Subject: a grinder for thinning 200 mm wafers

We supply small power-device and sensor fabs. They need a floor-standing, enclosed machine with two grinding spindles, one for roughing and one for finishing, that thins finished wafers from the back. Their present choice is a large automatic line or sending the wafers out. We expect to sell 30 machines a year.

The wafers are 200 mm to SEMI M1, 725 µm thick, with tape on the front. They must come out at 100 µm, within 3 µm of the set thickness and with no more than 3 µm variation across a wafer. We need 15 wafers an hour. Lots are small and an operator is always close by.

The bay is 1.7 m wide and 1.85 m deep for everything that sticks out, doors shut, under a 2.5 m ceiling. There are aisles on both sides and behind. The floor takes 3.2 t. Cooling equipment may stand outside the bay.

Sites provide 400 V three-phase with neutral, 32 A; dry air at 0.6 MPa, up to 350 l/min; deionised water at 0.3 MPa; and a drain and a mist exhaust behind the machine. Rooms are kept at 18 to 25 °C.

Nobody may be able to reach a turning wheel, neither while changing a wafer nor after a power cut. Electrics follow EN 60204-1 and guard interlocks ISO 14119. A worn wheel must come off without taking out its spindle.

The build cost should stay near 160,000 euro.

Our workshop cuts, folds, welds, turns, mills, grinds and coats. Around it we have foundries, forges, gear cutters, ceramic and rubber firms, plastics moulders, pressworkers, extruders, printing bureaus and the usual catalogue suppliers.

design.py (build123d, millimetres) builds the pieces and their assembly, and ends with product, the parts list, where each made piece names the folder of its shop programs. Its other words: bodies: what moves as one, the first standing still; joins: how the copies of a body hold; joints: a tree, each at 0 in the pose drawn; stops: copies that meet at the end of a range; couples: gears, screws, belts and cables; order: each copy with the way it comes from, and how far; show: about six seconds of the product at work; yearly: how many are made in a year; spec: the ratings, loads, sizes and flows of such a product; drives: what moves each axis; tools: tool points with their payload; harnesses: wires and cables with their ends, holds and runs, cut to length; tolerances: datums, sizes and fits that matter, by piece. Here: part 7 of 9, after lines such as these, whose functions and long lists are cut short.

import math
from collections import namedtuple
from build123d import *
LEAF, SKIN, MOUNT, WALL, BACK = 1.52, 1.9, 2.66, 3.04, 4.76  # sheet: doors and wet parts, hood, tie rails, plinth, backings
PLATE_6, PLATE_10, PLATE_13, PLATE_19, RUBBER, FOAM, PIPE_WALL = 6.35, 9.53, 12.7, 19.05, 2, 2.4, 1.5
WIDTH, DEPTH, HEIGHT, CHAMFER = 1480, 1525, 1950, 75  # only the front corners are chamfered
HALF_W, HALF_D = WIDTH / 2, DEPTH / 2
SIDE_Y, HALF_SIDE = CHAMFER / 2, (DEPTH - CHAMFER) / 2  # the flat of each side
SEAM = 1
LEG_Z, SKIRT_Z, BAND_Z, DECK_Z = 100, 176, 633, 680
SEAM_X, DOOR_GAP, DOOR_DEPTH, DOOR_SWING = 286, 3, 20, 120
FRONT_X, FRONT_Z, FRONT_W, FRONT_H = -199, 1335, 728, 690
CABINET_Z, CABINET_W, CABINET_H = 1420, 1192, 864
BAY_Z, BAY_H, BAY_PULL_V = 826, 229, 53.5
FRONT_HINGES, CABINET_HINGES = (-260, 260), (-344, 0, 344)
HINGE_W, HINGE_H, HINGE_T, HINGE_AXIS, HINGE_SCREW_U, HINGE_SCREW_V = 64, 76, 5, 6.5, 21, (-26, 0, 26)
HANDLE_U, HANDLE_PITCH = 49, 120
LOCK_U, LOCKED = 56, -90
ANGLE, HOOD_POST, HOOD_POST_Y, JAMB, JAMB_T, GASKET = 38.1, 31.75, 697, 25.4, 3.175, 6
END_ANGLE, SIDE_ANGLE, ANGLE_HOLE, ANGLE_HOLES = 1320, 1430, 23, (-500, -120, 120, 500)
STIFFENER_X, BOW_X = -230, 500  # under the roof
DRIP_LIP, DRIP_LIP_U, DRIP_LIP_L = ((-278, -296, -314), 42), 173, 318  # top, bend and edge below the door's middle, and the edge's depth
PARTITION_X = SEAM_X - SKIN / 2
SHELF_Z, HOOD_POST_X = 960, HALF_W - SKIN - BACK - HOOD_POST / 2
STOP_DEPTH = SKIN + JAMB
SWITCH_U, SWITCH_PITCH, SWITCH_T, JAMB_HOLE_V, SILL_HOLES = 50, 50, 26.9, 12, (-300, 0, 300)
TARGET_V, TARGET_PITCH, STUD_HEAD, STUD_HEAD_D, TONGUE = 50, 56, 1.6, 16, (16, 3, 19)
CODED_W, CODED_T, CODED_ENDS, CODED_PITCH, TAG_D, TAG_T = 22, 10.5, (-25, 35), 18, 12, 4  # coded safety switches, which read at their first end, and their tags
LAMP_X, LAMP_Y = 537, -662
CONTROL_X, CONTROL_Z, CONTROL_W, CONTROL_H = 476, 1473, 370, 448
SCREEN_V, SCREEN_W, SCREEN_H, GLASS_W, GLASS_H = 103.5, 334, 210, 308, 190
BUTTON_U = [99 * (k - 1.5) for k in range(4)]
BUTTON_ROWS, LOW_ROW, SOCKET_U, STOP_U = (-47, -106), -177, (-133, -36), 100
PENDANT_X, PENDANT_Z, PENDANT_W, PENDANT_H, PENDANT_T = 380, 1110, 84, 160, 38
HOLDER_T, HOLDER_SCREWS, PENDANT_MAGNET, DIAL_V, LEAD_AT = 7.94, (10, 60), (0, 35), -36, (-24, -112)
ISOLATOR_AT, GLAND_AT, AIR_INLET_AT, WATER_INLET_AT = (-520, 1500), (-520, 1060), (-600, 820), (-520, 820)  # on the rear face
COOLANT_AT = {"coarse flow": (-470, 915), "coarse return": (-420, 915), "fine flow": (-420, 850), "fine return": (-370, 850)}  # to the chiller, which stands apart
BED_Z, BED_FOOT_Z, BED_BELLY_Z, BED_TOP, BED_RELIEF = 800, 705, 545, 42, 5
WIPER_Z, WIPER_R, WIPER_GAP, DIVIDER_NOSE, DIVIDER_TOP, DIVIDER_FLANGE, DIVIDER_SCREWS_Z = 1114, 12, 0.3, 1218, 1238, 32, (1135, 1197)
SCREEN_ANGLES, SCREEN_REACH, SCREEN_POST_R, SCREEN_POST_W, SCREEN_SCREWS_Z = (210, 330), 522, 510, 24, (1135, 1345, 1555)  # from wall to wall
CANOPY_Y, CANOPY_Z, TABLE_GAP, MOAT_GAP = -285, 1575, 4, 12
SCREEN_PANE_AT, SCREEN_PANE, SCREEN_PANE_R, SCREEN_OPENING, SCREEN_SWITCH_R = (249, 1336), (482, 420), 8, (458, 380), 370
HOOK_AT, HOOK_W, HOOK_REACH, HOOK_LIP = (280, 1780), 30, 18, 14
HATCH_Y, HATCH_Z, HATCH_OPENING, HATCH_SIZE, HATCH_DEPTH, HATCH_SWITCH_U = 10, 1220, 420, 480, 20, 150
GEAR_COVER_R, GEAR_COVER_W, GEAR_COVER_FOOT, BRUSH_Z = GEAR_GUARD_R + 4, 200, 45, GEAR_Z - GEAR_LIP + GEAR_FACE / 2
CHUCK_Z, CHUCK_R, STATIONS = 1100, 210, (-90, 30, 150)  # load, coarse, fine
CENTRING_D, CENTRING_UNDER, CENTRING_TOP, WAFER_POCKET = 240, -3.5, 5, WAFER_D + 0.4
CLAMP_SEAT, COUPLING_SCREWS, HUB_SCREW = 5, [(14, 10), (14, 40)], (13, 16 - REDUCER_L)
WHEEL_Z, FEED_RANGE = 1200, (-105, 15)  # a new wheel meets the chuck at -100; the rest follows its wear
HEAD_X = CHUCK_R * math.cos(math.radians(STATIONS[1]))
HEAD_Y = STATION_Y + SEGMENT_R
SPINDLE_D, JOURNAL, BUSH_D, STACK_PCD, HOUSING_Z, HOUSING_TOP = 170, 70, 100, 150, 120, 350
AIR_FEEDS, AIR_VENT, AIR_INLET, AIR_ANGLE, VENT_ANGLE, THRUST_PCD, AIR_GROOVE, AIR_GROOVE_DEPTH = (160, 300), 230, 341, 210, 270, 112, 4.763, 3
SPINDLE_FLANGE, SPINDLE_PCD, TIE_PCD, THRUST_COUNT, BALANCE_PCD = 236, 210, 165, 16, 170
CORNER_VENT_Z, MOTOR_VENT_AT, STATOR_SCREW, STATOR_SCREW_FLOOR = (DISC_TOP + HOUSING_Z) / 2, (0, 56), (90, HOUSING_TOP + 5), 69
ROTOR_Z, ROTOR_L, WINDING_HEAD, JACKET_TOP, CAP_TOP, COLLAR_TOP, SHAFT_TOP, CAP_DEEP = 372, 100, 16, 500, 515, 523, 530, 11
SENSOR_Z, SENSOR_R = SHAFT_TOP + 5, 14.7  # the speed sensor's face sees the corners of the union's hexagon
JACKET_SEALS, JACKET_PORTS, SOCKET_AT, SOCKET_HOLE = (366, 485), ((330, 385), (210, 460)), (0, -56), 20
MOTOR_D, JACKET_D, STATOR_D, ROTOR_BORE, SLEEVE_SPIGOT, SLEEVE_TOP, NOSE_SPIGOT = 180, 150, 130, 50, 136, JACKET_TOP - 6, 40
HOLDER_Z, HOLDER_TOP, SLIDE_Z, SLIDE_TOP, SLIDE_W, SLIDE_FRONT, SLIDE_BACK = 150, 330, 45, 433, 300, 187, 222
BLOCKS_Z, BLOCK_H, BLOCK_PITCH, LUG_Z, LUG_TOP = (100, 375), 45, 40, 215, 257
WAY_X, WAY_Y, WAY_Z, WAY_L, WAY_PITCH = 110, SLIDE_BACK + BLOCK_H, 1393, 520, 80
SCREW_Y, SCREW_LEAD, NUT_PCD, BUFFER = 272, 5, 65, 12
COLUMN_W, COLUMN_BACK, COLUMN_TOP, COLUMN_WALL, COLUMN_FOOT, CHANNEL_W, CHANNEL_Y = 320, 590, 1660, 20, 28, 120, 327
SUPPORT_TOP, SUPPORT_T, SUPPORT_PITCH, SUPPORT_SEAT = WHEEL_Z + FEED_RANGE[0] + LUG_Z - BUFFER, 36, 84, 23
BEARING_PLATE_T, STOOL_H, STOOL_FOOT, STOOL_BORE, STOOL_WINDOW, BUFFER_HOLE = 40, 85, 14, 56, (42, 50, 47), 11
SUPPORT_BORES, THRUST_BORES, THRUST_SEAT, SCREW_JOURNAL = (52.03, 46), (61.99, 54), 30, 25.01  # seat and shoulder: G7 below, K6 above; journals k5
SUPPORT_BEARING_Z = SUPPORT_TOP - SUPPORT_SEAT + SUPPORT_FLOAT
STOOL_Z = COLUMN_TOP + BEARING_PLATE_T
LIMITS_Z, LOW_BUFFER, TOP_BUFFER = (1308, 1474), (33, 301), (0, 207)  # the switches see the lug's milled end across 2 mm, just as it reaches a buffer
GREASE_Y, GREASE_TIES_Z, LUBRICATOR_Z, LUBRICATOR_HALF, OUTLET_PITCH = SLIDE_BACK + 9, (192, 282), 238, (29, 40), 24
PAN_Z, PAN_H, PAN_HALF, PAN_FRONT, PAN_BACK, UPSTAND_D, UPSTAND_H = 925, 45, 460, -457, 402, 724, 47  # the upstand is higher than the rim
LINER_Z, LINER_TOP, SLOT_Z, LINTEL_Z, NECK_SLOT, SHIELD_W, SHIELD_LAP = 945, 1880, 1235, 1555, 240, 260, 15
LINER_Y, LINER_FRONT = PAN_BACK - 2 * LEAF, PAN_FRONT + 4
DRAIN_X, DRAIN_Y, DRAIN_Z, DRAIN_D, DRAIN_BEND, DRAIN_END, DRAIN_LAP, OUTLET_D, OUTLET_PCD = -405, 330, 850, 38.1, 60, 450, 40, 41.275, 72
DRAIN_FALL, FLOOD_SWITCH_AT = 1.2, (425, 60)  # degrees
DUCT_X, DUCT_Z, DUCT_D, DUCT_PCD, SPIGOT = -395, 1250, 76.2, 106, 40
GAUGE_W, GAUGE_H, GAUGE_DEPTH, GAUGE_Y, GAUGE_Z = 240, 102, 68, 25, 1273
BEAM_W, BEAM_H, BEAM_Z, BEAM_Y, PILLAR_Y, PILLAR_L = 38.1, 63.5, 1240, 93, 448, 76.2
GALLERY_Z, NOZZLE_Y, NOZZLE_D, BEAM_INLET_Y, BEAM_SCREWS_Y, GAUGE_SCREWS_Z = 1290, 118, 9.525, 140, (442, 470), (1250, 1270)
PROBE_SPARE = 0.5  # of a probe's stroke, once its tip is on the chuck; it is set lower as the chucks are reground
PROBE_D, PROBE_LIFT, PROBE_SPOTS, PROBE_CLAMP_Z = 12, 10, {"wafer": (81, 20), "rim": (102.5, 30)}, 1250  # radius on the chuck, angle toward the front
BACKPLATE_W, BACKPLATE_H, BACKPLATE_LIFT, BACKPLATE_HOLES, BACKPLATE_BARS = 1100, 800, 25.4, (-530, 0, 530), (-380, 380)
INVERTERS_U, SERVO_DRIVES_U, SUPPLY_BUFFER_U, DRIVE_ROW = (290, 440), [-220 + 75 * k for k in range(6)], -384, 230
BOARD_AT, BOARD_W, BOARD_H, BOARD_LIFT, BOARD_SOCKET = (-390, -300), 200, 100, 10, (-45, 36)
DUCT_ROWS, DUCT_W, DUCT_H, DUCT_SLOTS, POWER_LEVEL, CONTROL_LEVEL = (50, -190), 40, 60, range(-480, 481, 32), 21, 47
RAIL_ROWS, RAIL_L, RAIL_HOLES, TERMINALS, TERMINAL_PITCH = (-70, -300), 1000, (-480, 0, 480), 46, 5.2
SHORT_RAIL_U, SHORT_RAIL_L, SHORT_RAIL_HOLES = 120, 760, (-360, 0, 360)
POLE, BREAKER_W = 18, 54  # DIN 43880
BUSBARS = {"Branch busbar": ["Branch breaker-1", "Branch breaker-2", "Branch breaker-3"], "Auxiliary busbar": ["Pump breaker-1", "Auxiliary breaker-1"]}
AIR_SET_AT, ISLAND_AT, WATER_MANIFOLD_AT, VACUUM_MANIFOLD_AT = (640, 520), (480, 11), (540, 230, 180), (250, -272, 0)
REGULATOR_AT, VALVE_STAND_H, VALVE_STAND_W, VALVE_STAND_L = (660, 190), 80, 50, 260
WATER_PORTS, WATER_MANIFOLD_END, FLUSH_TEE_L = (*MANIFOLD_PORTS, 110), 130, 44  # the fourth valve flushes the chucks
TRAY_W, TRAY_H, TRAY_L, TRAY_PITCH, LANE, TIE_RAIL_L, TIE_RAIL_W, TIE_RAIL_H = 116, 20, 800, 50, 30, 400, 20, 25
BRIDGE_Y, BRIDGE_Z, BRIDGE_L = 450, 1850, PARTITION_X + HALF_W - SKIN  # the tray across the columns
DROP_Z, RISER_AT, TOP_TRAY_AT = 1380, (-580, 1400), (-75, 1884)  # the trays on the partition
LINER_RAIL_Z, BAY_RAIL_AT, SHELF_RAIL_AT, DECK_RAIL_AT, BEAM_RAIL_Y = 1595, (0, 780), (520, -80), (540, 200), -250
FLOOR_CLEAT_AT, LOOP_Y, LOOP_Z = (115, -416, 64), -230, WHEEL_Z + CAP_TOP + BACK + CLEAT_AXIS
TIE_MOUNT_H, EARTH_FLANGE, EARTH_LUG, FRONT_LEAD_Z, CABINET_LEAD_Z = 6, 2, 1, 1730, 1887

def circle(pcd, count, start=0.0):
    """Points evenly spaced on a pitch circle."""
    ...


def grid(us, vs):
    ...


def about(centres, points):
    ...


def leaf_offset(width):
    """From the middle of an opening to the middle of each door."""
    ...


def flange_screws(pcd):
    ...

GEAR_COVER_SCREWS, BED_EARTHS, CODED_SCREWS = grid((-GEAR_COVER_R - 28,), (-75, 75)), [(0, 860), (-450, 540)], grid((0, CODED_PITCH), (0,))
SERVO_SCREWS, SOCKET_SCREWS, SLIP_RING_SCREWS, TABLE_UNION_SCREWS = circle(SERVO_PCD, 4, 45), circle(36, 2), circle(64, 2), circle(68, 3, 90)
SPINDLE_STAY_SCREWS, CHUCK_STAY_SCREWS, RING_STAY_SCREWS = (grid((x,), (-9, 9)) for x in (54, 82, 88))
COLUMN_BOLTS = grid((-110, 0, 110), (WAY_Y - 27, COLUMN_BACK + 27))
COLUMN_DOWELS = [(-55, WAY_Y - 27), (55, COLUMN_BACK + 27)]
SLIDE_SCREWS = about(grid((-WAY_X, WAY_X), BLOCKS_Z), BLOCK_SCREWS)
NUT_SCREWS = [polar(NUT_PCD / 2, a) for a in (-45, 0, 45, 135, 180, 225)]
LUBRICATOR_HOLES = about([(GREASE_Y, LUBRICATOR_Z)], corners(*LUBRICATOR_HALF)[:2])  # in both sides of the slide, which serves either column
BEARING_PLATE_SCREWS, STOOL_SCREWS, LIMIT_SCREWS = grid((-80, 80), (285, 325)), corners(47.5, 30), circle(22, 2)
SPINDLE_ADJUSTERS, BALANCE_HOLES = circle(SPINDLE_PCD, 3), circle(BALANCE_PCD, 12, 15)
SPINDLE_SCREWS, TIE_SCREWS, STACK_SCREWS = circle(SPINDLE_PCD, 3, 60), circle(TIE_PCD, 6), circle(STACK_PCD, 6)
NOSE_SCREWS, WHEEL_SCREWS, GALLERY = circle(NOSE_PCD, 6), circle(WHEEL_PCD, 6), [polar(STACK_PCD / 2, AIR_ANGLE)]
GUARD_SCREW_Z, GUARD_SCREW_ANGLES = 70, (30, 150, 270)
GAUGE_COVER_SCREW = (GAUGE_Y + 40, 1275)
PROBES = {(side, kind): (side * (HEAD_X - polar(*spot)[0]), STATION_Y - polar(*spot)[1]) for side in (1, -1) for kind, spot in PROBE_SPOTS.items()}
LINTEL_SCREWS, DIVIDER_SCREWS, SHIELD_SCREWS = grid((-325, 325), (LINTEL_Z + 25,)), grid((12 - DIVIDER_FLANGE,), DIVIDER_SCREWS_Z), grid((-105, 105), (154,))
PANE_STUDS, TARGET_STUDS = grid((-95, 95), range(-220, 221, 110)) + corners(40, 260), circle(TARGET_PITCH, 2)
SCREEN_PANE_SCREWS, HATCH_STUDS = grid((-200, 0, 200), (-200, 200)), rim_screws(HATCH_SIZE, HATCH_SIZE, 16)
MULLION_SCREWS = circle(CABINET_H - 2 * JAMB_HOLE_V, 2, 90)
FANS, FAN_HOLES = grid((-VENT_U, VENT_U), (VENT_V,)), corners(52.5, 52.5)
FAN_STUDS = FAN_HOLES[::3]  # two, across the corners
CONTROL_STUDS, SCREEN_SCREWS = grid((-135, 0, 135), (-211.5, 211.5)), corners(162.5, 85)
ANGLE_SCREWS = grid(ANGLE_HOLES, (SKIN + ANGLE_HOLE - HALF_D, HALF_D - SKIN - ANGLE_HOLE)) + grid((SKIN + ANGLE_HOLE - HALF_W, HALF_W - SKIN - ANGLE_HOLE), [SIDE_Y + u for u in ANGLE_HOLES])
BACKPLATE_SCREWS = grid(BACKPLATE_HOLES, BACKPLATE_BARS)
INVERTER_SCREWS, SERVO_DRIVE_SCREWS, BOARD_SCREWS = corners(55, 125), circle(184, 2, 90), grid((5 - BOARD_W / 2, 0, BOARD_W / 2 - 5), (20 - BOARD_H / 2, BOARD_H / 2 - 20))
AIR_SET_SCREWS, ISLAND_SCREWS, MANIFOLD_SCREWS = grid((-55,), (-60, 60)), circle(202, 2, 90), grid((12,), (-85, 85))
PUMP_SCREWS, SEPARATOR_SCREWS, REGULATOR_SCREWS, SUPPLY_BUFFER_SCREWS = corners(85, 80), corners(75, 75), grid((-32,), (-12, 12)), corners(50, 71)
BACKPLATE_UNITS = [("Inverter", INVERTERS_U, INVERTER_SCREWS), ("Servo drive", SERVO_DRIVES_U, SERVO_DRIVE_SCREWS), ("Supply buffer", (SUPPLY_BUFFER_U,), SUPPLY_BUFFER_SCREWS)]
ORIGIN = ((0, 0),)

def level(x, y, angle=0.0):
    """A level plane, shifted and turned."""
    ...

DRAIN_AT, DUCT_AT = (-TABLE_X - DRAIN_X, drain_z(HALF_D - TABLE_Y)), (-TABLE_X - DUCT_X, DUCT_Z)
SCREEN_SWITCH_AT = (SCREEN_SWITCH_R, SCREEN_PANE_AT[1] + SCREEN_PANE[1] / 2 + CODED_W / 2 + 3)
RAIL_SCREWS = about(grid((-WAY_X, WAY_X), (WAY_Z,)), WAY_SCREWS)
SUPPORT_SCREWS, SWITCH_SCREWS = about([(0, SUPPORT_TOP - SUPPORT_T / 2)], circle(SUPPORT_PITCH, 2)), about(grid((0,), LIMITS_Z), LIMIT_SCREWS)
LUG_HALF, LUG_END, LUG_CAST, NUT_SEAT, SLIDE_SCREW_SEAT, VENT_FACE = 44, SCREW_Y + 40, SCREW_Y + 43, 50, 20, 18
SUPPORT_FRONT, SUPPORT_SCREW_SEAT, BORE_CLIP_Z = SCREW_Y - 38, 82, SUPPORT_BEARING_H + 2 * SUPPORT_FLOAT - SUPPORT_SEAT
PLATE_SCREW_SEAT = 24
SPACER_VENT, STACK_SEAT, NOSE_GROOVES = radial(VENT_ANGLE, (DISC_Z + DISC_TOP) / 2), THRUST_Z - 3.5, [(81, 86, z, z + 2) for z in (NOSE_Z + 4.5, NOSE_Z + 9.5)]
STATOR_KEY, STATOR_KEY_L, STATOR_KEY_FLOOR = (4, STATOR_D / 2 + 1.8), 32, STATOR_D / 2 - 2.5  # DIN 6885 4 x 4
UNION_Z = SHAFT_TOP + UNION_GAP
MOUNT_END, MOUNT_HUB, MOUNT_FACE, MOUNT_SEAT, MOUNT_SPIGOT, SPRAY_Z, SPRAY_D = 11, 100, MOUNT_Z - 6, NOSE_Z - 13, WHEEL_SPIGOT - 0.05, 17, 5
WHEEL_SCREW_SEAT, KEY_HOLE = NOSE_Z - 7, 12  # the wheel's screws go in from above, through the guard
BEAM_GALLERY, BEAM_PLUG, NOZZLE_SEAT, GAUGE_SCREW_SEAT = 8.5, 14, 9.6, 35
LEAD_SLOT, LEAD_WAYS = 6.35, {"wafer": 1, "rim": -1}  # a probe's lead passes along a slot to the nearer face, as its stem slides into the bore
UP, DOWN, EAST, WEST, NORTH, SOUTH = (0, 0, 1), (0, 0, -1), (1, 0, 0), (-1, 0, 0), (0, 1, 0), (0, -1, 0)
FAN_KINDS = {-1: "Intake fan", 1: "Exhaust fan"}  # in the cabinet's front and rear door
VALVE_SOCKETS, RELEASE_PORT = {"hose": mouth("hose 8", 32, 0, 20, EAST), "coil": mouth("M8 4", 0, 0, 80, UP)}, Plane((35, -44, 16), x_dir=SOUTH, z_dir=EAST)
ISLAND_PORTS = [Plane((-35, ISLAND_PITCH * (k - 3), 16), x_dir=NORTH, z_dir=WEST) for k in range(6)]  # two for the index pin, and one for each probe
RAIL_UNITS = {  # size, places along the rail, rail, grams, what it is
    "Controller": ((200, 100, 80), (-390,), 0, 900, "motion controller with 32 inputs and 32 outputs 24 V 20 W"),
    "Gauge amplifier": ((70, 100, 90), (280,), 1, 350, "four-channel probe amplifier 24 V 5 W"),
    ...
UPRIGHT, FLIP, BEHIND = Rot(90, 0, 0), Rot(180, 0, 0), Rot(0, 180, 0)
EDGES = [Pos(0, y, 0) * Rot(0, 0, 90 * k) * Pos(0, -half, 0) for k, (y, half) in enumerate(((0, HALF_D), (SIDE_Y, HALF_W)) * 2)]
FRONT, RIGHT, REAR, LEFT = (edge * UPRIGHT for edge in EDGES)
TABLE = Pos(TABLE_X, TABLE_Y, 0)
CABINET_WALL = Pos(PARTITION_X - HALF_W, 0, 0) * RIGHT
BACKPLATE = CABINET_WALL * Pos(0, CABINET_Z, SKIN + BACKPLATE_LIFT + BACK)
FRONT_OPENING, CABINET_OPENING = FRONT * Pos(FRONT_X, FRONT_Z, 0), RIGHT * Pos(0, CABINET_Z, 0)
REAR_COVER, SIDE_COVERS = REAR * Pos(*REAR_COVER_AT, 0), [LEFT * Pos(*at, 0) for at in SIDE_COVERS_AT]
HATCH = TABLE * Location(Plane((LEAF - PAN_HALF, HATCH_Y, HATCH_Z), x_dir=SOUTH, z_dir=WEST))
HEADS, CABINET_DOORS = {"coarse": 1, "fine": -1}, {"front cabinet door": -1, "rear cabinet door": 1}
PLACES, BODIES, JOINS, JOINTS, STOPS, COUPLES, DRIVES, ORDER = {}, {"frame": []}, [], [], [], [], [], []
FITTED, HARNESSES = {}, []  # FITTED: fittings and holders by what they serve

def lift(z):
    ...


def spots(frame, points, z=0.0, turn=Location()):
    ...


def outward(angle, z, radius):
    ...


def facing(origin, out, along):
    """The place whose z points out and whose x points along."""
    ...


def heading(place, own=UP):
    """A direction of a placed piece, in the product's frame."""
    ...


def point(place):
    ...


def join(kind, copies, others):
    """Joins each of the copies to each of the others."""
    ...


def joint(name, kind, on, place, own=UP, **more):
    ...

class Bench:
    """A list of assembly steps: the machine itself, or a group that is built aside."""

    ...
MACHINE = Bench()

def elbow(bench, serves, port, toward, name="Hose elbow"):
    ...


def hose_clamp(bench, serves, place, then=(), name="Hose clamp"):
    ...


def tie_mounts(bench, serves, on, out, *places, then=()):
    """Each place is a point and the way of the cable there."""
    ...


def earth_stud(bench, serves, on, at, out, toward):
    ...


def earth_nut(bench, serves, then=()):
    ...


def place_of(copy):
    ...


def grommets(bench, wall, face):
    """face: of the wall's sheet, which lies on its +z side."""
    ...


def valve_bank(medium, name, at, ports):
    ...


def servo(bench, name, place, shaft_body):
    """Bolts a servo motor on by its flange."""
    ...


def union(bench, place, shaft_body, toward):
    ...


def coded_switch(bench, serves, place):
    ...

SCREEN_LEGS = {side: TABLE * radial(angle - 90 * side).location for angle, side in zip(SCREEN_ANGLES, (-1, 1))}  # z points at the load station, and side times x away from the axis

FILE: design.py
def lay_gauge():
    forward, nose = (0, -1, 0), TABLE * Pos(0, BEAM_Y, 0) * UPRIGHT
    beam = MACHINE.fit("Gauge beam", TABLE * lift(BEAM_Z), 1000, way=forward)
    MACHINE.screws("Beam screw", spots(TABLE, grid((0,), BEAM_SCREWS_Y), BEAM_Z + BEAM_H))
    MACHINE.screws("Beam plug", nose * Pos(0, GALLERY_Z, -1))
    elbow(MACHINE, "nozzles", TABLE * Pos(0, BEAM_INLET_Y, BEAM_Z + BEAM_H), NORTH)
    MACHINE.fit("Nozzle", [TABLE * Pos(0, NOZZLE_Y, GALLERY_Z) * Rot(0, 0, a) for a in (0, 180)], 40, (1, 0, 0), glue=beam)
    gauge = Bench("gauge")
    gauge.fit("Gauge block", TABLE, 50)
    for head, side in HEADS.items():
        for kind in PROBE_SPOTS:
            name, axis = f"{head} {kind} probe", TABLE * Pos(*PROBES[side, kind], 0)
            tip = axis * lift(CHUCK_Z + PROBE_LIFT - PROBE_SPARE)
            probe = gauge.unit(DOWN, 200, ("Probe body", tip), ("Probe plunger", tip, name))
            if LEAD_WAYS[kind] < 0:  # it goes in with its lead to the front, and is then turned
                gauge.steps[-1]["turn"] = {"at": point(tip), "axis": UP, "angle": 180 * side}
            gauge.fit("Probe screw", axis * outward(90 - 90 * side, PROBE_CLAMP_Z, 11.99), 30)
            joint(name, "slide", "frame", tip * lift(50), range=[-PROBE_LIFT, 0])
            STOPS.extend({"joint": name, "at": at, "between": probe} for at in (-PROBE_LIFT, 0))
            DRIVES.append({"joint": name, "by": probe, "rated": 1, "peak": 2, "speed": 20, "brake": False})
    MACHINE.mount(gauge, forward, 600)
    MACHINE.screws("Gauge screw", spots(nose, grid((0,), GAUGE_SCREWS_Z), GAUGE_SCREW_SEAT))
    MACHINE.fit("Gauge cover", TABLE * Pos(0, GAUGE_Y, GAUGE_Z) * UPRIGHT, 600)
    MACHINE.screws("Trim screw", [TABLE * Pos(0, GAUGE_COVER_SCREW[0], 0) * outward(a, GAUGE_COVER_SCREW[1], GAUGE_W / 2) for a in (0, 180)])


def wiper_place(angle, shift=0.0):
    return TABLE * Rot(0, 0, angle) * Pos(0, shift, WIPER_Z)


def lay_divider():
    divider = Bench("divider")
    divider.fit("Wiper", wiper_place(90), 30, DOWN, clamp=divider.fit("Divider", TABLE, 50))
    MACHINE.mount(divider, SOUTH, 1000)
    MACHINE.fit("Cover screw", spots(TABLE * Pos(0, LINER_Y, 0) * UPRIGHT, DIVIDER_SCREWS, WALL), 1000)


def lay_screen():
    screen = Bench("splash screen")
    sheet = screen.fit("Splash screen", TABLE * Rot(0, 0, SCREEN_ANGLES[0]), 50)
    canopy = screen.fit("Canopy", TABLE, 50, weld=sheet)
    screen.fit("Ring hook", TABLE * Pos(HOOK_AT[0], CANOPY_Y, HOOK_AT[1]), 50, SOUTH, weld=canopy)
    screen.fit("Wiper", [wiper_place(angle, side * WALL / 2) for angle, side in zip(SCREEN_ANGLES, (1, -1))], 30, DOWN, clamp=sheet)
    coded_switch(screen, "screen switch", SCREEN_LEGS[1] * Pos(*SCREEN_SWITCH_AT, WALL))
    MACHINE.mount(screen, SOUTH, 40, then=[(0, 0, 1000)])
    MACHINE.screws("Cover screw", [screw for side, leg in SCREEN_LEGS.items() for screw in spots(leg, grid((side * SCREEN_POST_R,), SCREEN_SCREWS_Z), WALL)])


def close_chamber():
    """What comes off in service goes in last: by the front doors, or by the left cover."""
    (r, z), tag = SCREEN_PANE_AT, CODED_ENDS[0] + TAG_D
    for side, leg in SCREEN_LEGS.items():
        pane, at = Bench(f"screen pane {(side + 3) // 2}"), leg * Pos(side * r, z, WALL)
        sheet = pane.fit("Screen pane", at, 50)
        if side > 0:
            pane.fit("Coded tag", at * Pos(SCREEN_SWITCH_R + tag - r, SCREEN_PANE[1] / 2 - 7, BACK), 30, glue=sheet)
        MACHINE.mount(pane, heading(leg), 200, then=[(0, -700, 0)])
        MACHINE.screws("Cover screw", spots(at, SCREEN_PANE_SCREWS, BACK))
    drop = math.sqrt(WAFER_POCKET ** 2 - HOOK_W ** 2) / 2
    hung = place_of("Ring hook-1") * Pos(0, CENTRING_UNDER, -drop) * UPRIGHT
    MACHINE.fit("Centring ring", hung, HOOK_LIP + 5, way=UP, then=[(0, -40, 0), (-HOOK_AT[0], 0, -350), (0, -400, 0)], rests="Ring hook-1")
    lid, face = Bench("hatch"), HATCH * lift(STUD_HEAD)
    sheet = lid.fit("Hatch", face * BEHIND, 50)
    lid.fit("Coded tag", face * Pos(HATCH_SWITCH_U + tag, HATCH_SIZE / 2, HATCH_DEPTH / 2) * Rot(-90, 0, 0), 30, glue=sheet)
    MACHINE.mount(lid, WEST, 200)
    MACHINE.fit("Stud nut", spots(face, HATCH_STUDS, LEAF), 200)
    cover = Bench("gear cover")
    cover.fit("Gear cover", TABLE, 50)
    panel_devices(cover, TABLE * outward(180, BRUSH_Z, GEAR_COVER_R + WALL), ORIGIN, "Gear lubricator", "Gear brush", t=WALL)
    MACHINE.mount(cover, WEST, 85, then=[(0, 0, 20), (-200, 0, 0)])
    MACHINE.screws("Sheet screw", spots(TABLE, GEAR_COVER_SCREWS, BED_Z + WALL), then=[(-200, 0, 0)])


def lay_spindle(head, at):
    feed, wheel = head + " feed", head + " wheel"
    spindle, jacket = Bench(head + " spindle", feed), Bench(head + " stator", feed)
    housing = spindle.fit("Spindle housing", at, 50)
    spindle.screws("Air plug", [at * outward(AIR_ANGLE, z, SPINDLE_D / 2 - 0.4) for z in AIR_FEEDS])
    spindle.fit("Upper air bush", at, 120, glue=housing)
    spindle.fit("Lower air bush", at, 120, DOWN, glue=housing)
    shaft = spindle.fit("Spindle shaft", at, 450, DOWN, body=wheel)
    for name in ("Thrust spacer", "Thrust plate", "Nose cap"):
        spindle.fit(name, at, 80, DOWN)
    spindle.screws("Stack screw", spots(at, STACK_SCREWS, STACK_SEAT, FLIP))
    rotor = spindle.fit("Spindle rotor", at * lift(ROTOR_Z), 180, body=wheel, press=shaft)
    spindle.fit("Rotor nut", at * lift(ROTOR_Z + ROTOR_L), 80, body=wheel)
    sleeve = jacket.fit("Cooling sleeve", at, 50)
    core = Bench(head + " core", feed)
    stator = core.fit("Spindle stator", at * lift(ROTOR_Z), 50, press=sleeve)
    core.fit("Stator key", at * outward(0, ROTOR_Z + ROTOR_L / 2, STATOR_KEY_FLOOR), 30, press=stator)
    jacket.mount(core, UP, 160)
    for z, own in zip(JACKET_SEALS, (DOWN, UP)):
        jacket.fit("Jacket seal", at * lift(z), 30, own)
    spindle.mount(jacket, UP, 200)
    spindle.fit("Motor housing", at, 200)
    spindle.screws("Stator screw", at * outward(*STATOR_SCREW, MOTOR_D / 2))
    spindle.fit("Motor cap", at, 60)
    spindle.fit("Slinger", at * lift(COLLAR_TOP), 60, body=wheel, press=shaft)
    union(spindle, at * lift(UNION_Z), wheel, SOUTH)
    spindle.fit("Spindle stay", at * lift(CAP_TOP), 130, EAST)
    spindle.fit("Stay screw", spots(at, SPINDLE_STAY_SCREWS, CAP_TOP + WALL), 130)
    spindle.fit("Speed sensor", at * outward(0, SENSOR_Z, SENSOR_R), 130)
    spindle.fit("Loop bracket", at * lift(CAP_TOP), 130)
    spindle.screws("Tie screw", spots(at, TIE_SCREWS, CAP_TOP + BACK))
    spindle.fit("Spindle socket", at * Pos(*SOCKET_AT, CAP_TOP), 130)
    spindle.fit("Socket screw", spots(at * Pos(*SOCKET_AT, CAP_TOP), SOCKET_SCREWS, 4), 130)
    hose_clamp(spindle, head + " head clamp", at * Pos(0, LOOP_Y, CAP_TOP + BACK))
    spindle.fit("Silencer", at * Pos(*MOTOR_VENT_AT, CAP_TOP), 130)
    elbow(spindle, head + " air", at * outward(AIR_ANGLE, AIR_INLET, SPINDLE_FLANGE / 2), UP)
    for way, port in zip((" flow", " return"), JACKET_PORTS):
        elbow(spindle, head + way, at * outward(*port, MOTOR_D / 2), UP)
    DRIVES.append({"joint": wheel, "by": [stator, rotor], "rated": 17.5, "peak": 26, "speed": 36000, "brake": False})  # 5.5 kW from 3000 to 6000 rpm
    return spindle


def lay_head(head, side):
    feed, wheel, screw = head + " feed", head + " wheel", head + " screw"
    column, base = Bench(head + " column"), TABLE * Pos(side * HEAD_X, HEAD_Y, 0)
    at, axis, ways, channel = base * lift(WHEEL_Z), base * Pos(0, SCREW_Y, 0), base * Pos(0, WAY_Y, 0) * UPRIGHT, base * Pos(0, CHANNEL_Y, 0) * UPRIGHT
    casting = column.fit("Column", base, 50)
    column.fit("Guide rail", spots(ways, grid((-WAY_X, WAY_X), (WAY_Z,))), 80)
    column.screws("Guide screw", spots(ways, RAIL_SCREWS, 14))
    for z, turn in zip(BLOCKS_Z, (0, 180)):  # their grease ports face each other
        column.fit("Guide block", spots(ways, grid((-WAY_X, WAY_X), (WHEEL_Z + z,)), 0, Rot(0, 0, turn)), 450, way=UP, body=feed)
    support = column.fit("Screw support", base * lift(SUPPORT_TOP), 150, way=heading(ways))
    column.screws("Support screw", spots(channel, SUPPORT_SCREWS, SUPPORT_SCREW_SEAT))
    seat = axis * lift(SUPPORT_BEARING_Z)
    low_rings = column.unit(UP, 420, ("Support bearing outer", seat), ("Support bearing inner", seat, screw))
    column.fit("Bore circlip", axis * lift(SUPPORT_TOP + BORE_CLIP_Z), 420, snap=support)
    low_buffer = column.fit("Buffer", base * Pos(*LOW_BUFFER, SUPPORT_TOP), 400)
    column.fit("Limit switch", spots(channel, grid((0,), LIMITS_Z)), 150)
    column.screws("Limit switch screw", spots(channel, SWITCH_SCREWS, 6))
    tie_mounts(column, head + " limits", casting, NORTH, *[(point(base * Pos(0, COLUMN_BACK, z)), UP) for z in (1385, 1620)])
    carriage = Bench(head + " slide", feed)
    slide = carriage.fit("Slide", at, 50)
    tie_mounts(carriage, head + " grease", slide, NORTH, *[(point(at * Pos(0, SLIDE_BACK - BED_RELIEF, z)), EAST) for z in GREASE_TIES_Z])
    carriage.fit("Lubricator", at * facing((side * SLIDE_W / 2, GREASE_Y, LUBRICATOR_Z), UP, (side, 0, 0)), 50, EAST)
    carriage.screws("Lubricator screw", [at * facing((side * (SLIDE_W / 2 + 4), y, z), (side, 0, 0), UP) for y, z in LUBRICATOR_HOLES])
    column.mount(carriage, heading(ways), 150)
    column.screws("Guide screw", spots(at * Pos(0, SLIDE_BACK, 0) * UPRIGHT, SLIDE_SCREWS, SLIDE_SCREW_SEAT), feed)
    shaft, nut = column.unit(UP, 420, ("Ball screw", axis, screw), ("Ball nut", axis * lift(WHEEL_Z + LUG_TOP), feed))
    column.fit("Shaft circlip", seat * FLIP, 60, body=screw, then=[(0, -200, 0)], snap=shaft)
    column.screws("Ball nut screw", spots(axis, NUT_SCREWS, WHEEL_Z + LUG_TOP + 12), feed)
    top = Bench(head + " bearing plate")
    plate = top.fit("Bearing plate", base * lift(COLUMN_TOP), 50)
    top_buffer = top.fit("Buffer", base * Pos(*TOP_BUFFER, COLUMN_TOP) * FLIP, 20)
    column.mount(top, UP, 120)
    column.screws("Head screw", spots(base, BEARING_PLATE_SCREWS, COLUMN_TOP + PLATE_SCREW_SEAT))
    seat = axis * lift(STOOL_Z - THRUST_SEAT)
    top_rings = column.unit(UP, 100, ("Thrust bearing outer", seat), ("Thrust bearing inner", seat, screw))
    join("press", top_rings[0], plate)
    join("press", [low_rings[1], top_rings[1]], shaft)
    column.fit("Screw nut", axis * lift(STOOL_Z), 60, body=screw)
    coupling = column.fit("Coupling", axis * lift(STOOL_Z + 22), 50, body=screw, clamp=shaft)
    column.fit("Motor stool", axis * lift(STOOL_Z), 100)
    column.screws("Stool screw", spots(axis, STOOL_SCREWS, STOOL_Z + STOOL_FOOT))
    motor = servo(column, "Feed motor", axis * lift(STOOL_Z + STOOL_H), screw)
    column.fit("Flange screw", spots(axis * lift(STOOL_Z + 22) * UPRIGHT, COUPLING_SCREWS, CLAMP_SEAT), 120, body=screw)
    join("clamp", coupling, motor[1])
    for neck, travel in ((at * lift(HOLDER_TOP), 450), (at * lift(HOLDER_Z) * BEHIND, 150)):
        column.fit("Slide shield", neck, travel, body=feed)
        column.screws("Cover screw", spots(neck, SHIELD_SCREWS, LEAF), feed)
    column.mount(lay_spindle(head, at), UP, 700)
    for name, points, z in (("Tilt adjuster", SPINDLE_ADJUSTERS, HOLDER_TOP), ("Head screw", SPINDLE_SCREWS, HOUSING_TOP)):
        column.fit(name, spots(at, points[:2], z), 400, body=feed)
        column.fit(name, spots(at, points[2:], z), 50, body=feed, then=[(0, -350, 0)])
    column.fit("Silencer", at * outward(VENT_ANGLE, AIR_VENT, SPINDLE_FLANGE / 2 - 1), 30, body=feed)
    column.fit("Wheel guard", at, 60, DOWN, body=feed)
    column.screws("Guard screw", [at * outward(a, GUARD_SCREW_Z, SPINDLE_D / 2 + 9.8) for a in GUARD_SCREW_ANGLES], feed)
    column.fit("Wheel mount", at, 60, DOWN, body=wheel)
    column.screws("Mount screw", spots(at, NOSE_SCREWS, MOUNT_SEAT, FLIP), wheel)
    column.screws("Balance screw", spots(at, BALANCE_HOLES[::6], MOUNT_FACE, FLIP), wheel)
    cup = Bench(head + " cup wheel", wheel)
    carrier = cup.fit("Wheel ring", at, 50)
    cup.fit(head.capitalize() + " segments", at, 20, DOWN, glue=carrier)
    column.mount(cup, DOWN, 50)
    for x, y in WHEEL_SCREWS:
        column.fit("Wheel screw", at * Pos(x, y, WHEEL_SCREW_SEAT), 50, body=wheel, then=[(math.copysign(200, x), 0, 0)])
    MACHINE.fit("Dowel", spots(base, COLUMN_DOWELS, BED_Z - 20), 60, press="Bed-1")
    MACHINE.mount(column, UP, 1200)
    MACHINE.screws("Column bolt", spots(base, COLUMN_BOLTS, BED_Z + COLUMN_FOOT))
    joint(feed, "slide", "frame", at * Pos(0, SLIDE_BACK, LUG_Z), range=list(FEED_RANGE))
    joint(screw, "hinge", "frame", seat)
    joint(wheel, "hinge", feed, at * lift(AIR_FEEDS[0]))
    STOPS.extend({"joint": feed, "at": end, "between": [slide, buffer]} for end, buffer in zip(FEED_RANGE, (low_buffer, top_buffer)))
    COUPLES.append({"follows": screw, "drive": feed, "ratio": -360 / SCREW_LEAD, "between": [shaft, nut], "unit": True})
    DRIVES.append({"joint": feed, "by": motor, "rated": 2700, "peak": 8000, "speed": 50, "brake": True})  # 2.39 N m on a lead of 5, at 90%


def lay_ceiling():
    lid, wall = Bench("ceiling"), TABLE * Pos(0, LINER_Y, 0) * UPRIGHT
    lid.fit("Lintel", wall, 50, way=DOWN, weld=lid.fit("Mist ceiling", TABLE * Pos(0, (PAN_BACK + PAN_FRONT) / 2, LINER_TOP + LEAF), 50))
    MACHINE.mount(lid, UP, 450)
    MACHINE.fit("Cover screw", spots(wall, LINTEL_SCREWS, LEAF), 60, then=[(0, 0, -200), (0, -1000, 0)])  # through the front doors and the splash screen


def lay_valve_bay():
    deck = lift(DECK_Z)
    island, port = Bench("valve island"), deck * Pos(*ISLAND_AT, 0) * RELEASE_PORT.location
    island.fit("Valve island", deck * Pos(*ISLAND_AT, 0), 50)
    island.fit("Flush tee", port, 30)
    FITTED["release air"] = island.fit("Triple elbow", port * lift(FLUSH_TEE_L), 30)
    island.fit("Probe throttle", [deck * Pos(*ISLAND_AT, 0) * port.location for port in ISLAND_PORTS[2:]], 30)
    MACHINE.mount(island, UP, 100)
    MACHINE.fit("Air set", deck * Pos(*AIR_SET_AT, 0), 100)
    MACHINE.fit("Probe regulator", deck * Pos(*REGULATOR_AT, 0), 100)
    MACHINE.screws("Unit screw", spots(deck, about([AIR_SET_AT], AIR_SET_SCREWS) + about([ISLAND_AT], ISLAND_SCREWS) + about([REGULATOR_AT], REGULATOR_SCREWS), 4))
    tie_mounts(MACHINE, "release hoses", "Deck-1", UP, ((585, -130, DECK_Z), NORTH))
    valve_bank("Water", "Water manifold", deck * Location(level(*WATER_MANIFOLD_AT)), WATER_PORTS)


def nut_plates(bench, opening, width, heights, side, leaf, sheet):
    """Welds tapped plates behind the hinges on one side; leaf is 1 for the wall's and -1 for the door's."""
    bench.fit("Nut plate", spots(opening, grid((side * ((width - DOOR_GAP) / 2 + leaf * HINGE_SCREW_U),), heights), -SKIN if leaf > 0 else -LEAF), 40, DOWN, weld=sheet)


def jambs(bench, kind, opening, width, height, wall):
    edges = lambda reach, *angles: [opening * Rot(0, 0, a) * Pos(0, -reach, -STOP_DEPTH) for a in angles]
    cross = bench.fit(kind + " cross jamb", edges(height / 2, 0, 180), 50, DOWN, weld=wall)
    return bench.fit(kind + " side jamb", edges(width / 2, 90, 270), 50, DOWN, weld=cross)

def weld_hood(hood):
    edges = [edge * Pos(0, SKIN, 0) for edge in EDGES]
    kinds = ("End", "Side") * 2
    sills = [hood.fit(kind + " sill", edge * lift(DECK_Z), 60) for kind, edge in zip(kinds, edges)]
    posts = {k: hood.fit("Hood post", spots(Location(), grid((x,), (SIDE_Y - HOOD_POST_Y, SIDE_Y + HOOD_POST_Y)), (DECK_Z + HEIGHT - SKIN) / 2), 60, weld=sills[k]) for k, x in ((1, HOOD_POST_X), (3, -HOOD_POST_X))}
    inner = Bench("partition")
    partition = inner.fit("Partition", CABINET_WALL * Pos(-SIDE_Y, 0, 0), 50)
    shelf = inner.fit("Shelf", lift(SHELF_Z), 50, way=(1, 0, 0), weld=[partition, *posts[1]])
    inner.fit("Backplate bar", spots(CABINET_WALL * Pos(0, CABINET_Z, 0), grid((0,), BACKPLATE_BARS), SKIN), 50, weld=partition)
    cabinet = PARTITION_X + SKIN
    for serves, place in (("drop", facing((PARTITION_X, BRIDGE_Y, DROP_Z), WEST, UP)), ("riser", facing((cabinet, *RISER_AT), EAST, UP)), ("top tray", facing((cabinet, *TOP_TRAY_AT), EAST, NORTH))):
        FITTED[serves] = inner.fit("Cable tray", place * lift(TRAY_H), 50, weld=partition)
    FITTED["bridge"] = inner.fit("Bridge tray", facing((PARTITION_X - BRIDGE_L / 2, BRIDGE_Y, BRIDGE_Z), DOWN, EAST), 50, way=WEST, weld=[partition, "Left wall-1"])
    FITTED["bay rail"] = inner.fit("Hood tie rail", facing((cabinet, *BAY_RAIL_AT), EAST, NORTH), 50, weld=partition)
    FITTED["shelf rail"] = inner.fit("Hood tie rail", facing((*SHELF_RAIL_AT, SHELF_Z), DOWN, NORTH), 50, weld=shelf)
    earth_stud(inner, "shelf earth", shelf, (430, 640, SHELF_Z + SKIN), UP, WEST)
    earth_stud(inner, "partition earth", partition, (cabinet, 620, 790), EAST, DOWN)
    hood.mount(inner, UP, 1300)
    eaves = [hood.fit(kind + " eave", edge * lift(HEIGHT - SKIN) * BEHIND, 60, way=UP, weld=posts.get(k, [])) for k, (kind, edge) in enumerate(zip(kinds, edges))]
    hood.fit("Roof bow", Pos(BOW_X, 0, HEIGHT - SKIN - HOOD_POST / 2) * UPRIGHT, 60, way=UP, weld=eaves[::2])
    front, right, console, rear, left = (Bench(name + " wall") for name in ("front", "right", "console", "rear", "left"))
    edge_of = lambda *ks: [angles[k] for k in ks for angles in (sills, eaves)]
    wall = front.fit("Front wall", FRONT, 50, weld=edge_of(0, 3) + [partition])
    join("weld", jambs(front, "Front", FRONT_OPENING, FRONT_W, FRONT_H, wall), wall)
    for side in (-1, 1):
        nut_plates(front, FRONT_OPENING, FRONT_W, FRONT_HINGES, side, 1, wall)
    wall = right.fit("Right wall", RIGHT, 50, weld=edge_of(1, 2) + [partition, shelf])
    rear_jamb, front_jamb = jambs(right, "Cabinet", CABINET_OPENING, CABINET_W, CABINET_H, wall)
    join("weld", rear_jamb, wall)
    nut_plates(right, CABINET_OPENING, CABINET_W, CABINET_HINGES, 1, 1, wall)
    backing = right.fit("Bay backing", RIGHT * Pos(0, BAY_Z, -SKIN), 50, DOWN, weld=wall)
    wall = console.fit("Console wall", FRONT, 50, weld=edge_of(0, 1) + [partition, shelf, backing, front_jamb])
    nut_plates(console, CABINET_OPENING, CABINET_W, CABINET_HINGES, -1, 1, wall)
    console.fit("Clinch nut", spots(FRONT * Pos(PENDANT_X, PENDANT_Z, 0), grid((0,), HOLDER_SCREWS), -SKIN, BEHIND), 20, press=wall)
    wall = rear.fit("Rear wall", REAR, 50, weld=edge_of(2, 3) + [partition])
    rear.fit("Cover backing", REAR_COVER * lift(-SKIN), 50, DOWN, weld=wall)
    rear.fit("Clinch nut", spots(REAR, about([DRAIN_AT], flange_screws(OUTLET_PCD)) + about([DUCT_AT], flange_screws(DUCT_PCD)), -SKIN, BEHIND), 20, press=wall)
    wall = left.fit("Left wall", LEFT, 50, weld=edge_of(3))
    left.fit("Side cover backing", [cover * lift(-SKIN) for cover in SIDE_COVERS], 50, DOWN, weld=wall)
    for panel, way in ((front, (-1, -1, 0)), (right, (1, 1, 0)), (console, (1, -1, 0)), (rear, (-1, 1, 0)), (left, (-1, 0, 0))):
        hood.mount(panel, way, 700)


def furnish_hood(hood):
    """Plastics and rubber go in once the hood is welded and coated."""
    on_shelf, from_above = lambda *places: [((x, y, SHELF_Z + SKIN), along) for x, y, along in places], [(0, 0, 1100)]
    tie_mounts(hood, "pendant", "Shelf-1", UP, *on_shelf((400, -620, NORTH), (410, -470, NORTH), (410, -320, NORTH)), then=from_above)
    for door, side in CABINET_DOORS.items():
        tie_mounts(hood, door + " loop", "Shelf-1", UP, *on_shelf((610, SIDE_Y + 460 * side, EAST), *[(520, SIDE_Y + u * side, NORTH) for u in (350, 200)]), then=[(0, 0, 100), (400, 0, 0)])
    tie_mounts(hood, "bow", "Roof bow-1", DOWN, ((BOW_X, -600, HEIGHT - SKIN - HOOD_POST), EAST), then=[(80, 0, 0), *from_above])
    tie_mounts(hood, "flood", "Partition-1", EAST, *[((PARTITION_X + SKIN, y, 860), NORTH) for y in (-70, 50)], then=[(500, 0, 0)])
    tie_mounts(hood, "front doors", "Front wall-1", NORTH, *[((x, SKIN - HALF_D, FRONT_LEAD_Z), EAST) for x in (-80, 60, 200)], then=from_above)
    tie_mounts(hood, "hatch way", "Front wall-1", NORTH, *[((x, SKIN - HALF_D, FRONT_LEAD_Z), EAST) for x in (-560, -340)], then=from_above)
    tie_mounts(hood, "rear wall units", "Shelf-1", DOWN, *[((410, y, SHELF_Z), NORTH) for y in (580, 420, 250)], then=[(0, 0, -40), (500, 0, 0)])
    tie_mounts(hood, "cabinet doors", "Right wall-1", WEST, *[((HALF_W - SKIN, y, CABINET_LEAD_Z), NORTH) for y in (-90, -230, -370, -510)], then=from_above)
    tie_mounts(hood, "feeder", "Right wall-1", SOUTH, ((470, HALF_D - SKIN, 1330), (1, 0, 2)), ((410, HALF_D - SKIN, 1200), (1, 0, 2)), then=[(-20, 0, 0), *from_above])
    (handle,), = panel_devices(hood, REAR, [ISOLATOR_AT], "Isolator")
    hood.fit("Isolator block", place_of(handle), 300, DOWN, then=[(400, 0, 0)], snap=handle)
    panel_devices(hood, REAR, [GLAND_AT], "Mains gland", nut="Gland nut")
    grommets(hood, "Partition", CABINET_WALL * Pos(-SIDE_Y, 0, 0))
    grommets(hood, "Shelf", lift(SHELF_Z))
    (FITTED["air inlet"],), = panel_devices(hood, REAR, [AIR_INLET_AT], "Bulkhead union")
    inside = lambda at: REAR * Pos(*at, -SKIN) * BEHIND
    panel_devices(hood, inside(WATER_INLET_AT), ORIGIN, "Inlet valve")
    for head in HEADS:
        (FITTED[head + " flow union"],), = panel_devices(hood, REAR, [COOLANT_AT[head + " flow"]], "Coolant union")
        (FITTED[head + " flow switch"],), = panel_devices(hood, inside(COOLANT_AT[head + " return"]), ORIGIN, "Flow switch")


def lay_hood():
    hood = Bench("hood")
    weld_hood(hood)
    furnish_hood(hood)
    MACHINE.mount(hood, UP, 1300)
    for x, y in ANGLE_SCREWS:
        if x > SEAM_X:  # through the valve bay
            way_out = [(-40 * (y > HOOD_POST_Y), 0, 160), (0, -0.55 * y, 0), (400, 0, 0)]
        elif y < ANGLE_HOLES[0]:  # through the front doors
            way_out = [(0, 10, 0), (0, 0, 600), (0, -200, 0)]
        else:  # from above
            way_out = [(26, -37 * (y > HOOD_POST_Y), 0), (0, 0, 1400)]
        MACHINE.screws("Sheet screw", Pos(x, y, DECK_Z + BACK), then=way_out)
    for name, flange, at, pcd, fall in (("Drain pipe", "Drain flange", DRAIN_AT, OUTLET_PCD, DRAIN_FALL), ("Exhaust duct", "Exhaust flange", DUCT_AT, DUCT_PCD, 0)):
        line, place = Bench(name.lower()), REAR * Pos(*at, 0)
        pipe = place * Rot(fall, 0, 0)
        line.fit(flange, place, 60, way=heading(pipe), weld=line.fit(name, pipe, 50))
        MACHINE.mount(line, heading(pipe), 750)
        MACHINE.screws("Cover screw", spots(place, flange_screws(pcd), WALL))
    sill = FRONT_OPENING * Pos(0, JAMB_HOLE_V - FRONT_H / 2, -STOP_DEPTH) * BEHIND
    MACHINE.fit("Drip sill", sill, 200, way=UP, then=[(0, -200, 0)])
    MACHINE.screws("Trim screw", spots(sill, grid(SILL_HOLES, (0,)), LEAF), then=[(0, 0, 200), (0, -200, 0)])


def panel_devices(bench, face, points, *names, nut="Panel nut", t=SKIN):
    """Units that go through a hole in the sheet, each with a nut behind it."""
    units = [bench.unit(heading(face), 70, *[(name, place) for name in names]) for place in spots(face, points)]
    bench.fit(nut, spots(face, points, -t, BEHIND), 60)
    return units


def lay_backplate():
    plate, face = Bench("backplate"), BACKPLATE
    sheet, board = plate.fit("Backplate", face, 50), face * Pos(*BOARD_AT, BOARD_LIFT - BACK)
    plate.fit("Standoff", spots(board, BOARD_SCREWS, -BOARD_LIFT), 20, DOWN, press=sheet)
    rails = []
    for name, u, v, screws in zip(("Din rail", "Short din rail"), (0, SHORT_RAIL_U), RAIL_ROWS, (RAIL_HOLES, SHORT_RAIL_HOLES)):
        rails.append(plate.fit(name, face * Pos(u, v, 0), 30))
        plate.screws("Cover screw", spots(face * Pos(u, v, 0), grid(screws, (0,)), 1))
    plate.fit("Wire duct", spots(face, grid((0,), DUCT_ROWS)), 30)
    plate.screws("Cover screw", spots(face, grid(RAIL_HOLES, DUCT_ROWS), 2))
    for name, us, screws in BACKPLATE_UNITS:
        plate.fit(name, spots(face, grid(us, (DRIVE_ROW,))), 200)
        plate.screws("Cover screw", spots(face, about(grid(us, (DRIVE_ROW,)), screws), 3))
    for name, (_, us, row, *_) in RAIL_UNITS.items():
        for u in us:
            plate.fit(name, face * Pos(u, RAIL_ROWS[row], 0), 200, snap=rails[row])
    for name, breakers in BUSBARS.items():
        plate.fit(name, place_of(breakers[0]) * Pos(BREAKER_W * (len(breakers) - 1) / 2, 0, 0), 12, SOUTH, then=[(200, 0, 0)], clamp=breakers)
    plate.fit("Interface board", board, 200)
    plate.screws("Small screw", spots(board, BOARD_SCREWS, 1.6))
    MACHINE.mount(plate, heading(face), 500)
    MACHINE.screws("Sheet screw", spots(face, BACKPLATE_SCREWS))


def lay_console():
    panel, back = Bench("control panel"), FRONT * Pos(CONTROL_X, CONTROL_Z, STUD_HEAD)
    face = back * lift(SKIN)
    plate, screen, stop = panel.fit("Control plate", back, 50), face * Pos(0, SCREEN_V, 0), face * Pos(STOP_U, LOW_ROW, 0)
    panel.fit("Weld stud", spots(back, CONTROL_STUDS, 0, BEHIND), 20, weld=plate)
    panel.fit("Control gasket", back, 30, DOWN)
    join("glue", *panel.unit(heading(face), 70, ("Screen case", screen), ("Screen glass", screen)))
    panel.screws("Small screw", spots(screen, SCREEN_SCREWS, -SKIN, BEHIND))
    buttons = [(u, v) for v in BUTTON_ROWS for u in BUTTON_U]
    for at, colour in zip(buttons, ("Green", "Red", "Black", "Red", "Black", "Black")):  # start, stop, reset, power off, vacuum, door release
        panel_devices(panel, face, [at], "Button bezel", colour + " button")
    for override in panel_devices(panel, face, buttons[6:], "Override base", "Override knob"):
        join("press", *override)
    panel_devices(panel, face, grid(SOCKET_U, (LOW_ROW,)), "Data socket")
    mushroom = panel.unit(heading(face), 70, ("Stop collar", stop), ("Stop button", stop, "emergency stop"))
    panel.fit("Panel nut", stop * lift(-SKIN) * BEHIND, 60)
    MACHINE.mount(panel, heading(face), 80)
    MACHINE.fit("Stud nut", spots(back, CONTROL_STUDS, -STUD_HEAD - SKIN, BEHIND), 250, then=[(600, 0, 0)])
    holder = FRONT * Pos(PENDANT_X, PENDANT_Z, 0)
    case, lid = holder * lift(HOLDER_T), holder * lift(HOLDER_T + PENDANT_T)
    rest = MACHINE.fit("Pendant holder", holder, 60)
    MACHINE.screws("Hinge screw", spots(holder, grid((0,), HOLDER_SCREWS), HOLDER_T))
    MACHINE.fit("Pendant grommet", holder * Pos(*LEAD_AT, 0), 30, snap="Console wall-1")
    hand = Bench("pendant")
    pendant = hand.unit(heading(face), 80, ("Pendant case", case), ("Pendant face", lid), ("Pendant stop", lid * Pos(0, 42, 1)),
                        *[("Pendant knob", lid * Pos(u, 8, 1)) for u in (-21, 21)], ("Handwheel", lid * Pos(0, DIAL_V, 0), "handwheel"))
    hand.fit("Pendant magnet", case * Pos(*PENDANT_MAGNET, 0), 40, DOWN, glue=pendant[0], magnet=rest)
    MACHINE.mount(hand, heading(face), 80)
    joint("handwheel", "hinge", "frame", lid * Pos(0, DIAL_V, -8), holds_by=[pendant[0], pendant[-1]])
    joint("emergency stop", "slide", "frame", stop * lift(12), range=[-5, 0], holds_by=mushroom)
    STOPS.extend({"joint": "emergency stop", "at": at, "between": mushroom} for at in (-5, 0))


def lay_switches(name, opening, height):
    way_out = [(0, 0, -100), [200 * v for v in heading(opening)]]
    for switch in spots(opening, grid((SWITCH_U, -SWITCH_U), (height / 2 - JAMB_HOLE_V,)), -STOP_DEPTH, BEHIND):
        MACHINE.fit(name, switch, 10, then=way_out)
        MACHINE.screws("Switch screw", spots(switch, circle(SWITCH_PITCH, 2), SWITCH_T), then=way_out)


def lay_roof():
    roof = Bench("roof")
    roof.fit("Roof stiffener", Pos(STIFFENER_X, 0, HEIGHT - SKIN - HOOD_POST / 2) * UPRIGHT, 60, way=DOWN, weld=roof.fit("Roof", lift(HEIGHT), 50))
    panel_devices(roof, lift(HEIGHT), [(LAMP_X, LAMP_Y)], "Lamp stand", "Lamp lens", "Lamp cap")
    MACHINE.mount(roof, UP, 60)
    MACHINE.screws("Cover screw", spots(Location(), ANGLE_SCREWS, HEIGHT))


def close_wiring():
    for serves in ("deck earth", "shelf earth", "partition earth"):
        earth_nut(MACHINE, serves, then=[(0, -280, 0), (500, 0, 0)])
    for k, duct in enumerate(PLACES["Wire duct"], 1):
        MACHINE.fit("Duct lid", duct * lift(DUCT_H), 500, snap=f"Wire duct-{k}")


def lay_mullion():
    place = CABINET_OPENING * lift(-STOP_DEPTH) * BEHIND
    MACHINE.fit("Mullion", place, 40, way=UP, then=[(60, 0, 0), (0, 0, -60), (300, 0, 0)])
    ORDER[-1]["turn"] = {"at": point(CABINET_OPENING * Pos(0, SEAM - CABINET_H / 2, -STOP_DEPTH)), "axis": NORTH, "angle": -12}  # it goes in aslant, top first
    for screw, (_, v) in zip(spots(place, MULLION_SCREWS, PLATE_13), MULLION_SCREWS):
        MACHINE.screws("Sensor screw", screw, then=[(0, 0, -v / 2), (0, 50, 0), (200, 0, 0)])


def glaze(door, at, side, sheet):
    door.fit("Weld stud", spots(at, PANE_STUDS, -LEAF, BEHIND), 30, weld=sheet)
    door.fit("Drip lip", FRONT_OPENING * Pos(side * DRIP_LIP_U, 0, 0), 40, DOWN, weld=sheet)
    if side < 0:
        door.fit("Spray lip", FRONT_OPENING * lift(-DOOR_DEPTH), 40, DOWN, weld=sheet)
    depth = LEAF
    for name, t in (("Pane gasket", STUD_HEAD), ("Pane", BACK), ("Pane frame", WALL)):  # the gasket is squeezed by a third, until the pane lies on the studs' heads
        door.fit(name, at * lift(-depth), 40, DOWN)
        depth += t
    door.fit("Stud nut", spots(at, PANE_STUDS, -depth, BEHIND), 30)
    handle = FRONT_OPENING * Pos(side * HANDLE_U, 0, 0)
    door.fit("Door handle", handle, 30)
    door.screws("Unit screw", spots(handle, circle(HANDLE_PITCH, 2, 90), -LEAF, BEHIND))


def ventilate(door, at, side, sheet):
    inside = lambda u, z: (HALF_W - LEAF, SIDE_Y + side * u, z)
    door.fit("Weld stud", spots(at, about(FANS, FAN_STUDS), -LEAF, BEHIND), 30, weld=sheet)
    earth_stud(door, door.name + " earth", sheet, inside(200, 1230), WEST, UP)
    if side < 0:
        door.fit("Door lip", CABINET_OPENING * lift(-DOOR_DEPTH), 40, DOWN, weld=sheet)
    door.fit(FAN_KINDS[side], spots(at, FANS, -LEAF - STUD_HEAD, BEHIND), 50)
    door.fit("Stud nut", spots(at, about(FANS, FAN_STUDS), -LEAF - STUD_HEAD - 8, BEHIND), 40)
    tie_mounts(door, door.name, sheet, WEST, (inside(250, 1310), (0, side, 1)), (inside(400, 1420), NORTH), (inside(490, 1350), UP))
    earth_nut(door, door.name + " earth")
    if side > 0:
        place = CABINET_OPENING * Pos(LOCK_U, 0, 0)
        lock = door.fit("Lock body", place, 40, snap=sheet), door.fit("Lock cam", place * Rot(0, 0, -LOCKED), 40, DOWN, body="cabinet lock")  # the door is hung unlocked
        STOPS.extend({"joint": "cabinet lock", "at": at, "between": lock} for at in (LOCKED, 0))


def lay_doors(opening, width, height, heights, names, gasket, actuator, furnish):
    """names: the left and the right door, each with the joints that must move before it opens."""
    kind = gasket.split()[0]
    MACHINE.fit(gasket, opening * lift(JAMB_T - STOP_DEPTH), 60, glue=[f"{kind} {way} jamb-{k}" for way in ("cross", "side") for k in (1, 2)])
    for side, (name, first) in zip((-1, 1), names.items()):
        body, at = name.lower(), opening * Pos(side * leaf_offset(width), 0, 0)
        door, target = Bench(body, body), opening * Pos(side * SWITCH_U, height / 2 - TARGET_V, -LEAF - STUD_HEAD) * BEHIND
        sheet = door.fit(name, at, 50)
        nut_plates(door, opening, width, heights, side, -1, sheet)
        door.fit("Weld stud", spots(target, TARGET_STUDS, -STUD_HEAD), 30, weld=sheet)
        furnish(door, at, side, sheet)
        door.fit(actuator, target, 50)
        door.fit("Stud nut", spots(target, TARGET_STUDS, 8), 40)
        MACHINE.mount(door, heading(opening), 120)
        for place in spots(opening, grid((side * (width - DOOR_GAP) / 2,), heights), 0, Rot(0, 0, 90 + 90 * side)):
            hinge = MACHINE.unit(heading(opening), 70, ("Hinge post leaf", place), ("Hinge door leaf", place, body))
            for u, carrier in ((-HINGE_SCREW_U, "frame"), (HINGE_SCREW_U, body)):
                MACHINE.screws("Hinge screw", spots(place, grid((u,), HINGE_SCREW_V), HINGE_T), carrier)
        # A shut door is held by its switch's bolt or magnet, and swings by hand once that lets go
        joint(body, "hinge", "frame", place * lift(HINGE_AXIS), (0, -1, 0), range=[0, DOOR_SWING], holds_by="hand", **({"after": first} if first else {}))
        STOPS.append({"joint": body, "at": DOOR_SWING, "between": hinge})


def lift_off(name, place, t, pull, pull_at, magnets, backing):
    panel = Bench(f"{name.lower()} {len(PLACES.get(name, [])) + 1}")
    catches = MACHINE.fit("Magnet", spots(place, magnets, -t - 4), 30, glue=backing)
    sheet = panel.fit(name, place, 50, magnet=catches)
    panel.fit(pull, spots(place, pull_at), 40, snap=sheet)
    MACHINE.mount(panel, heading(place), 250)
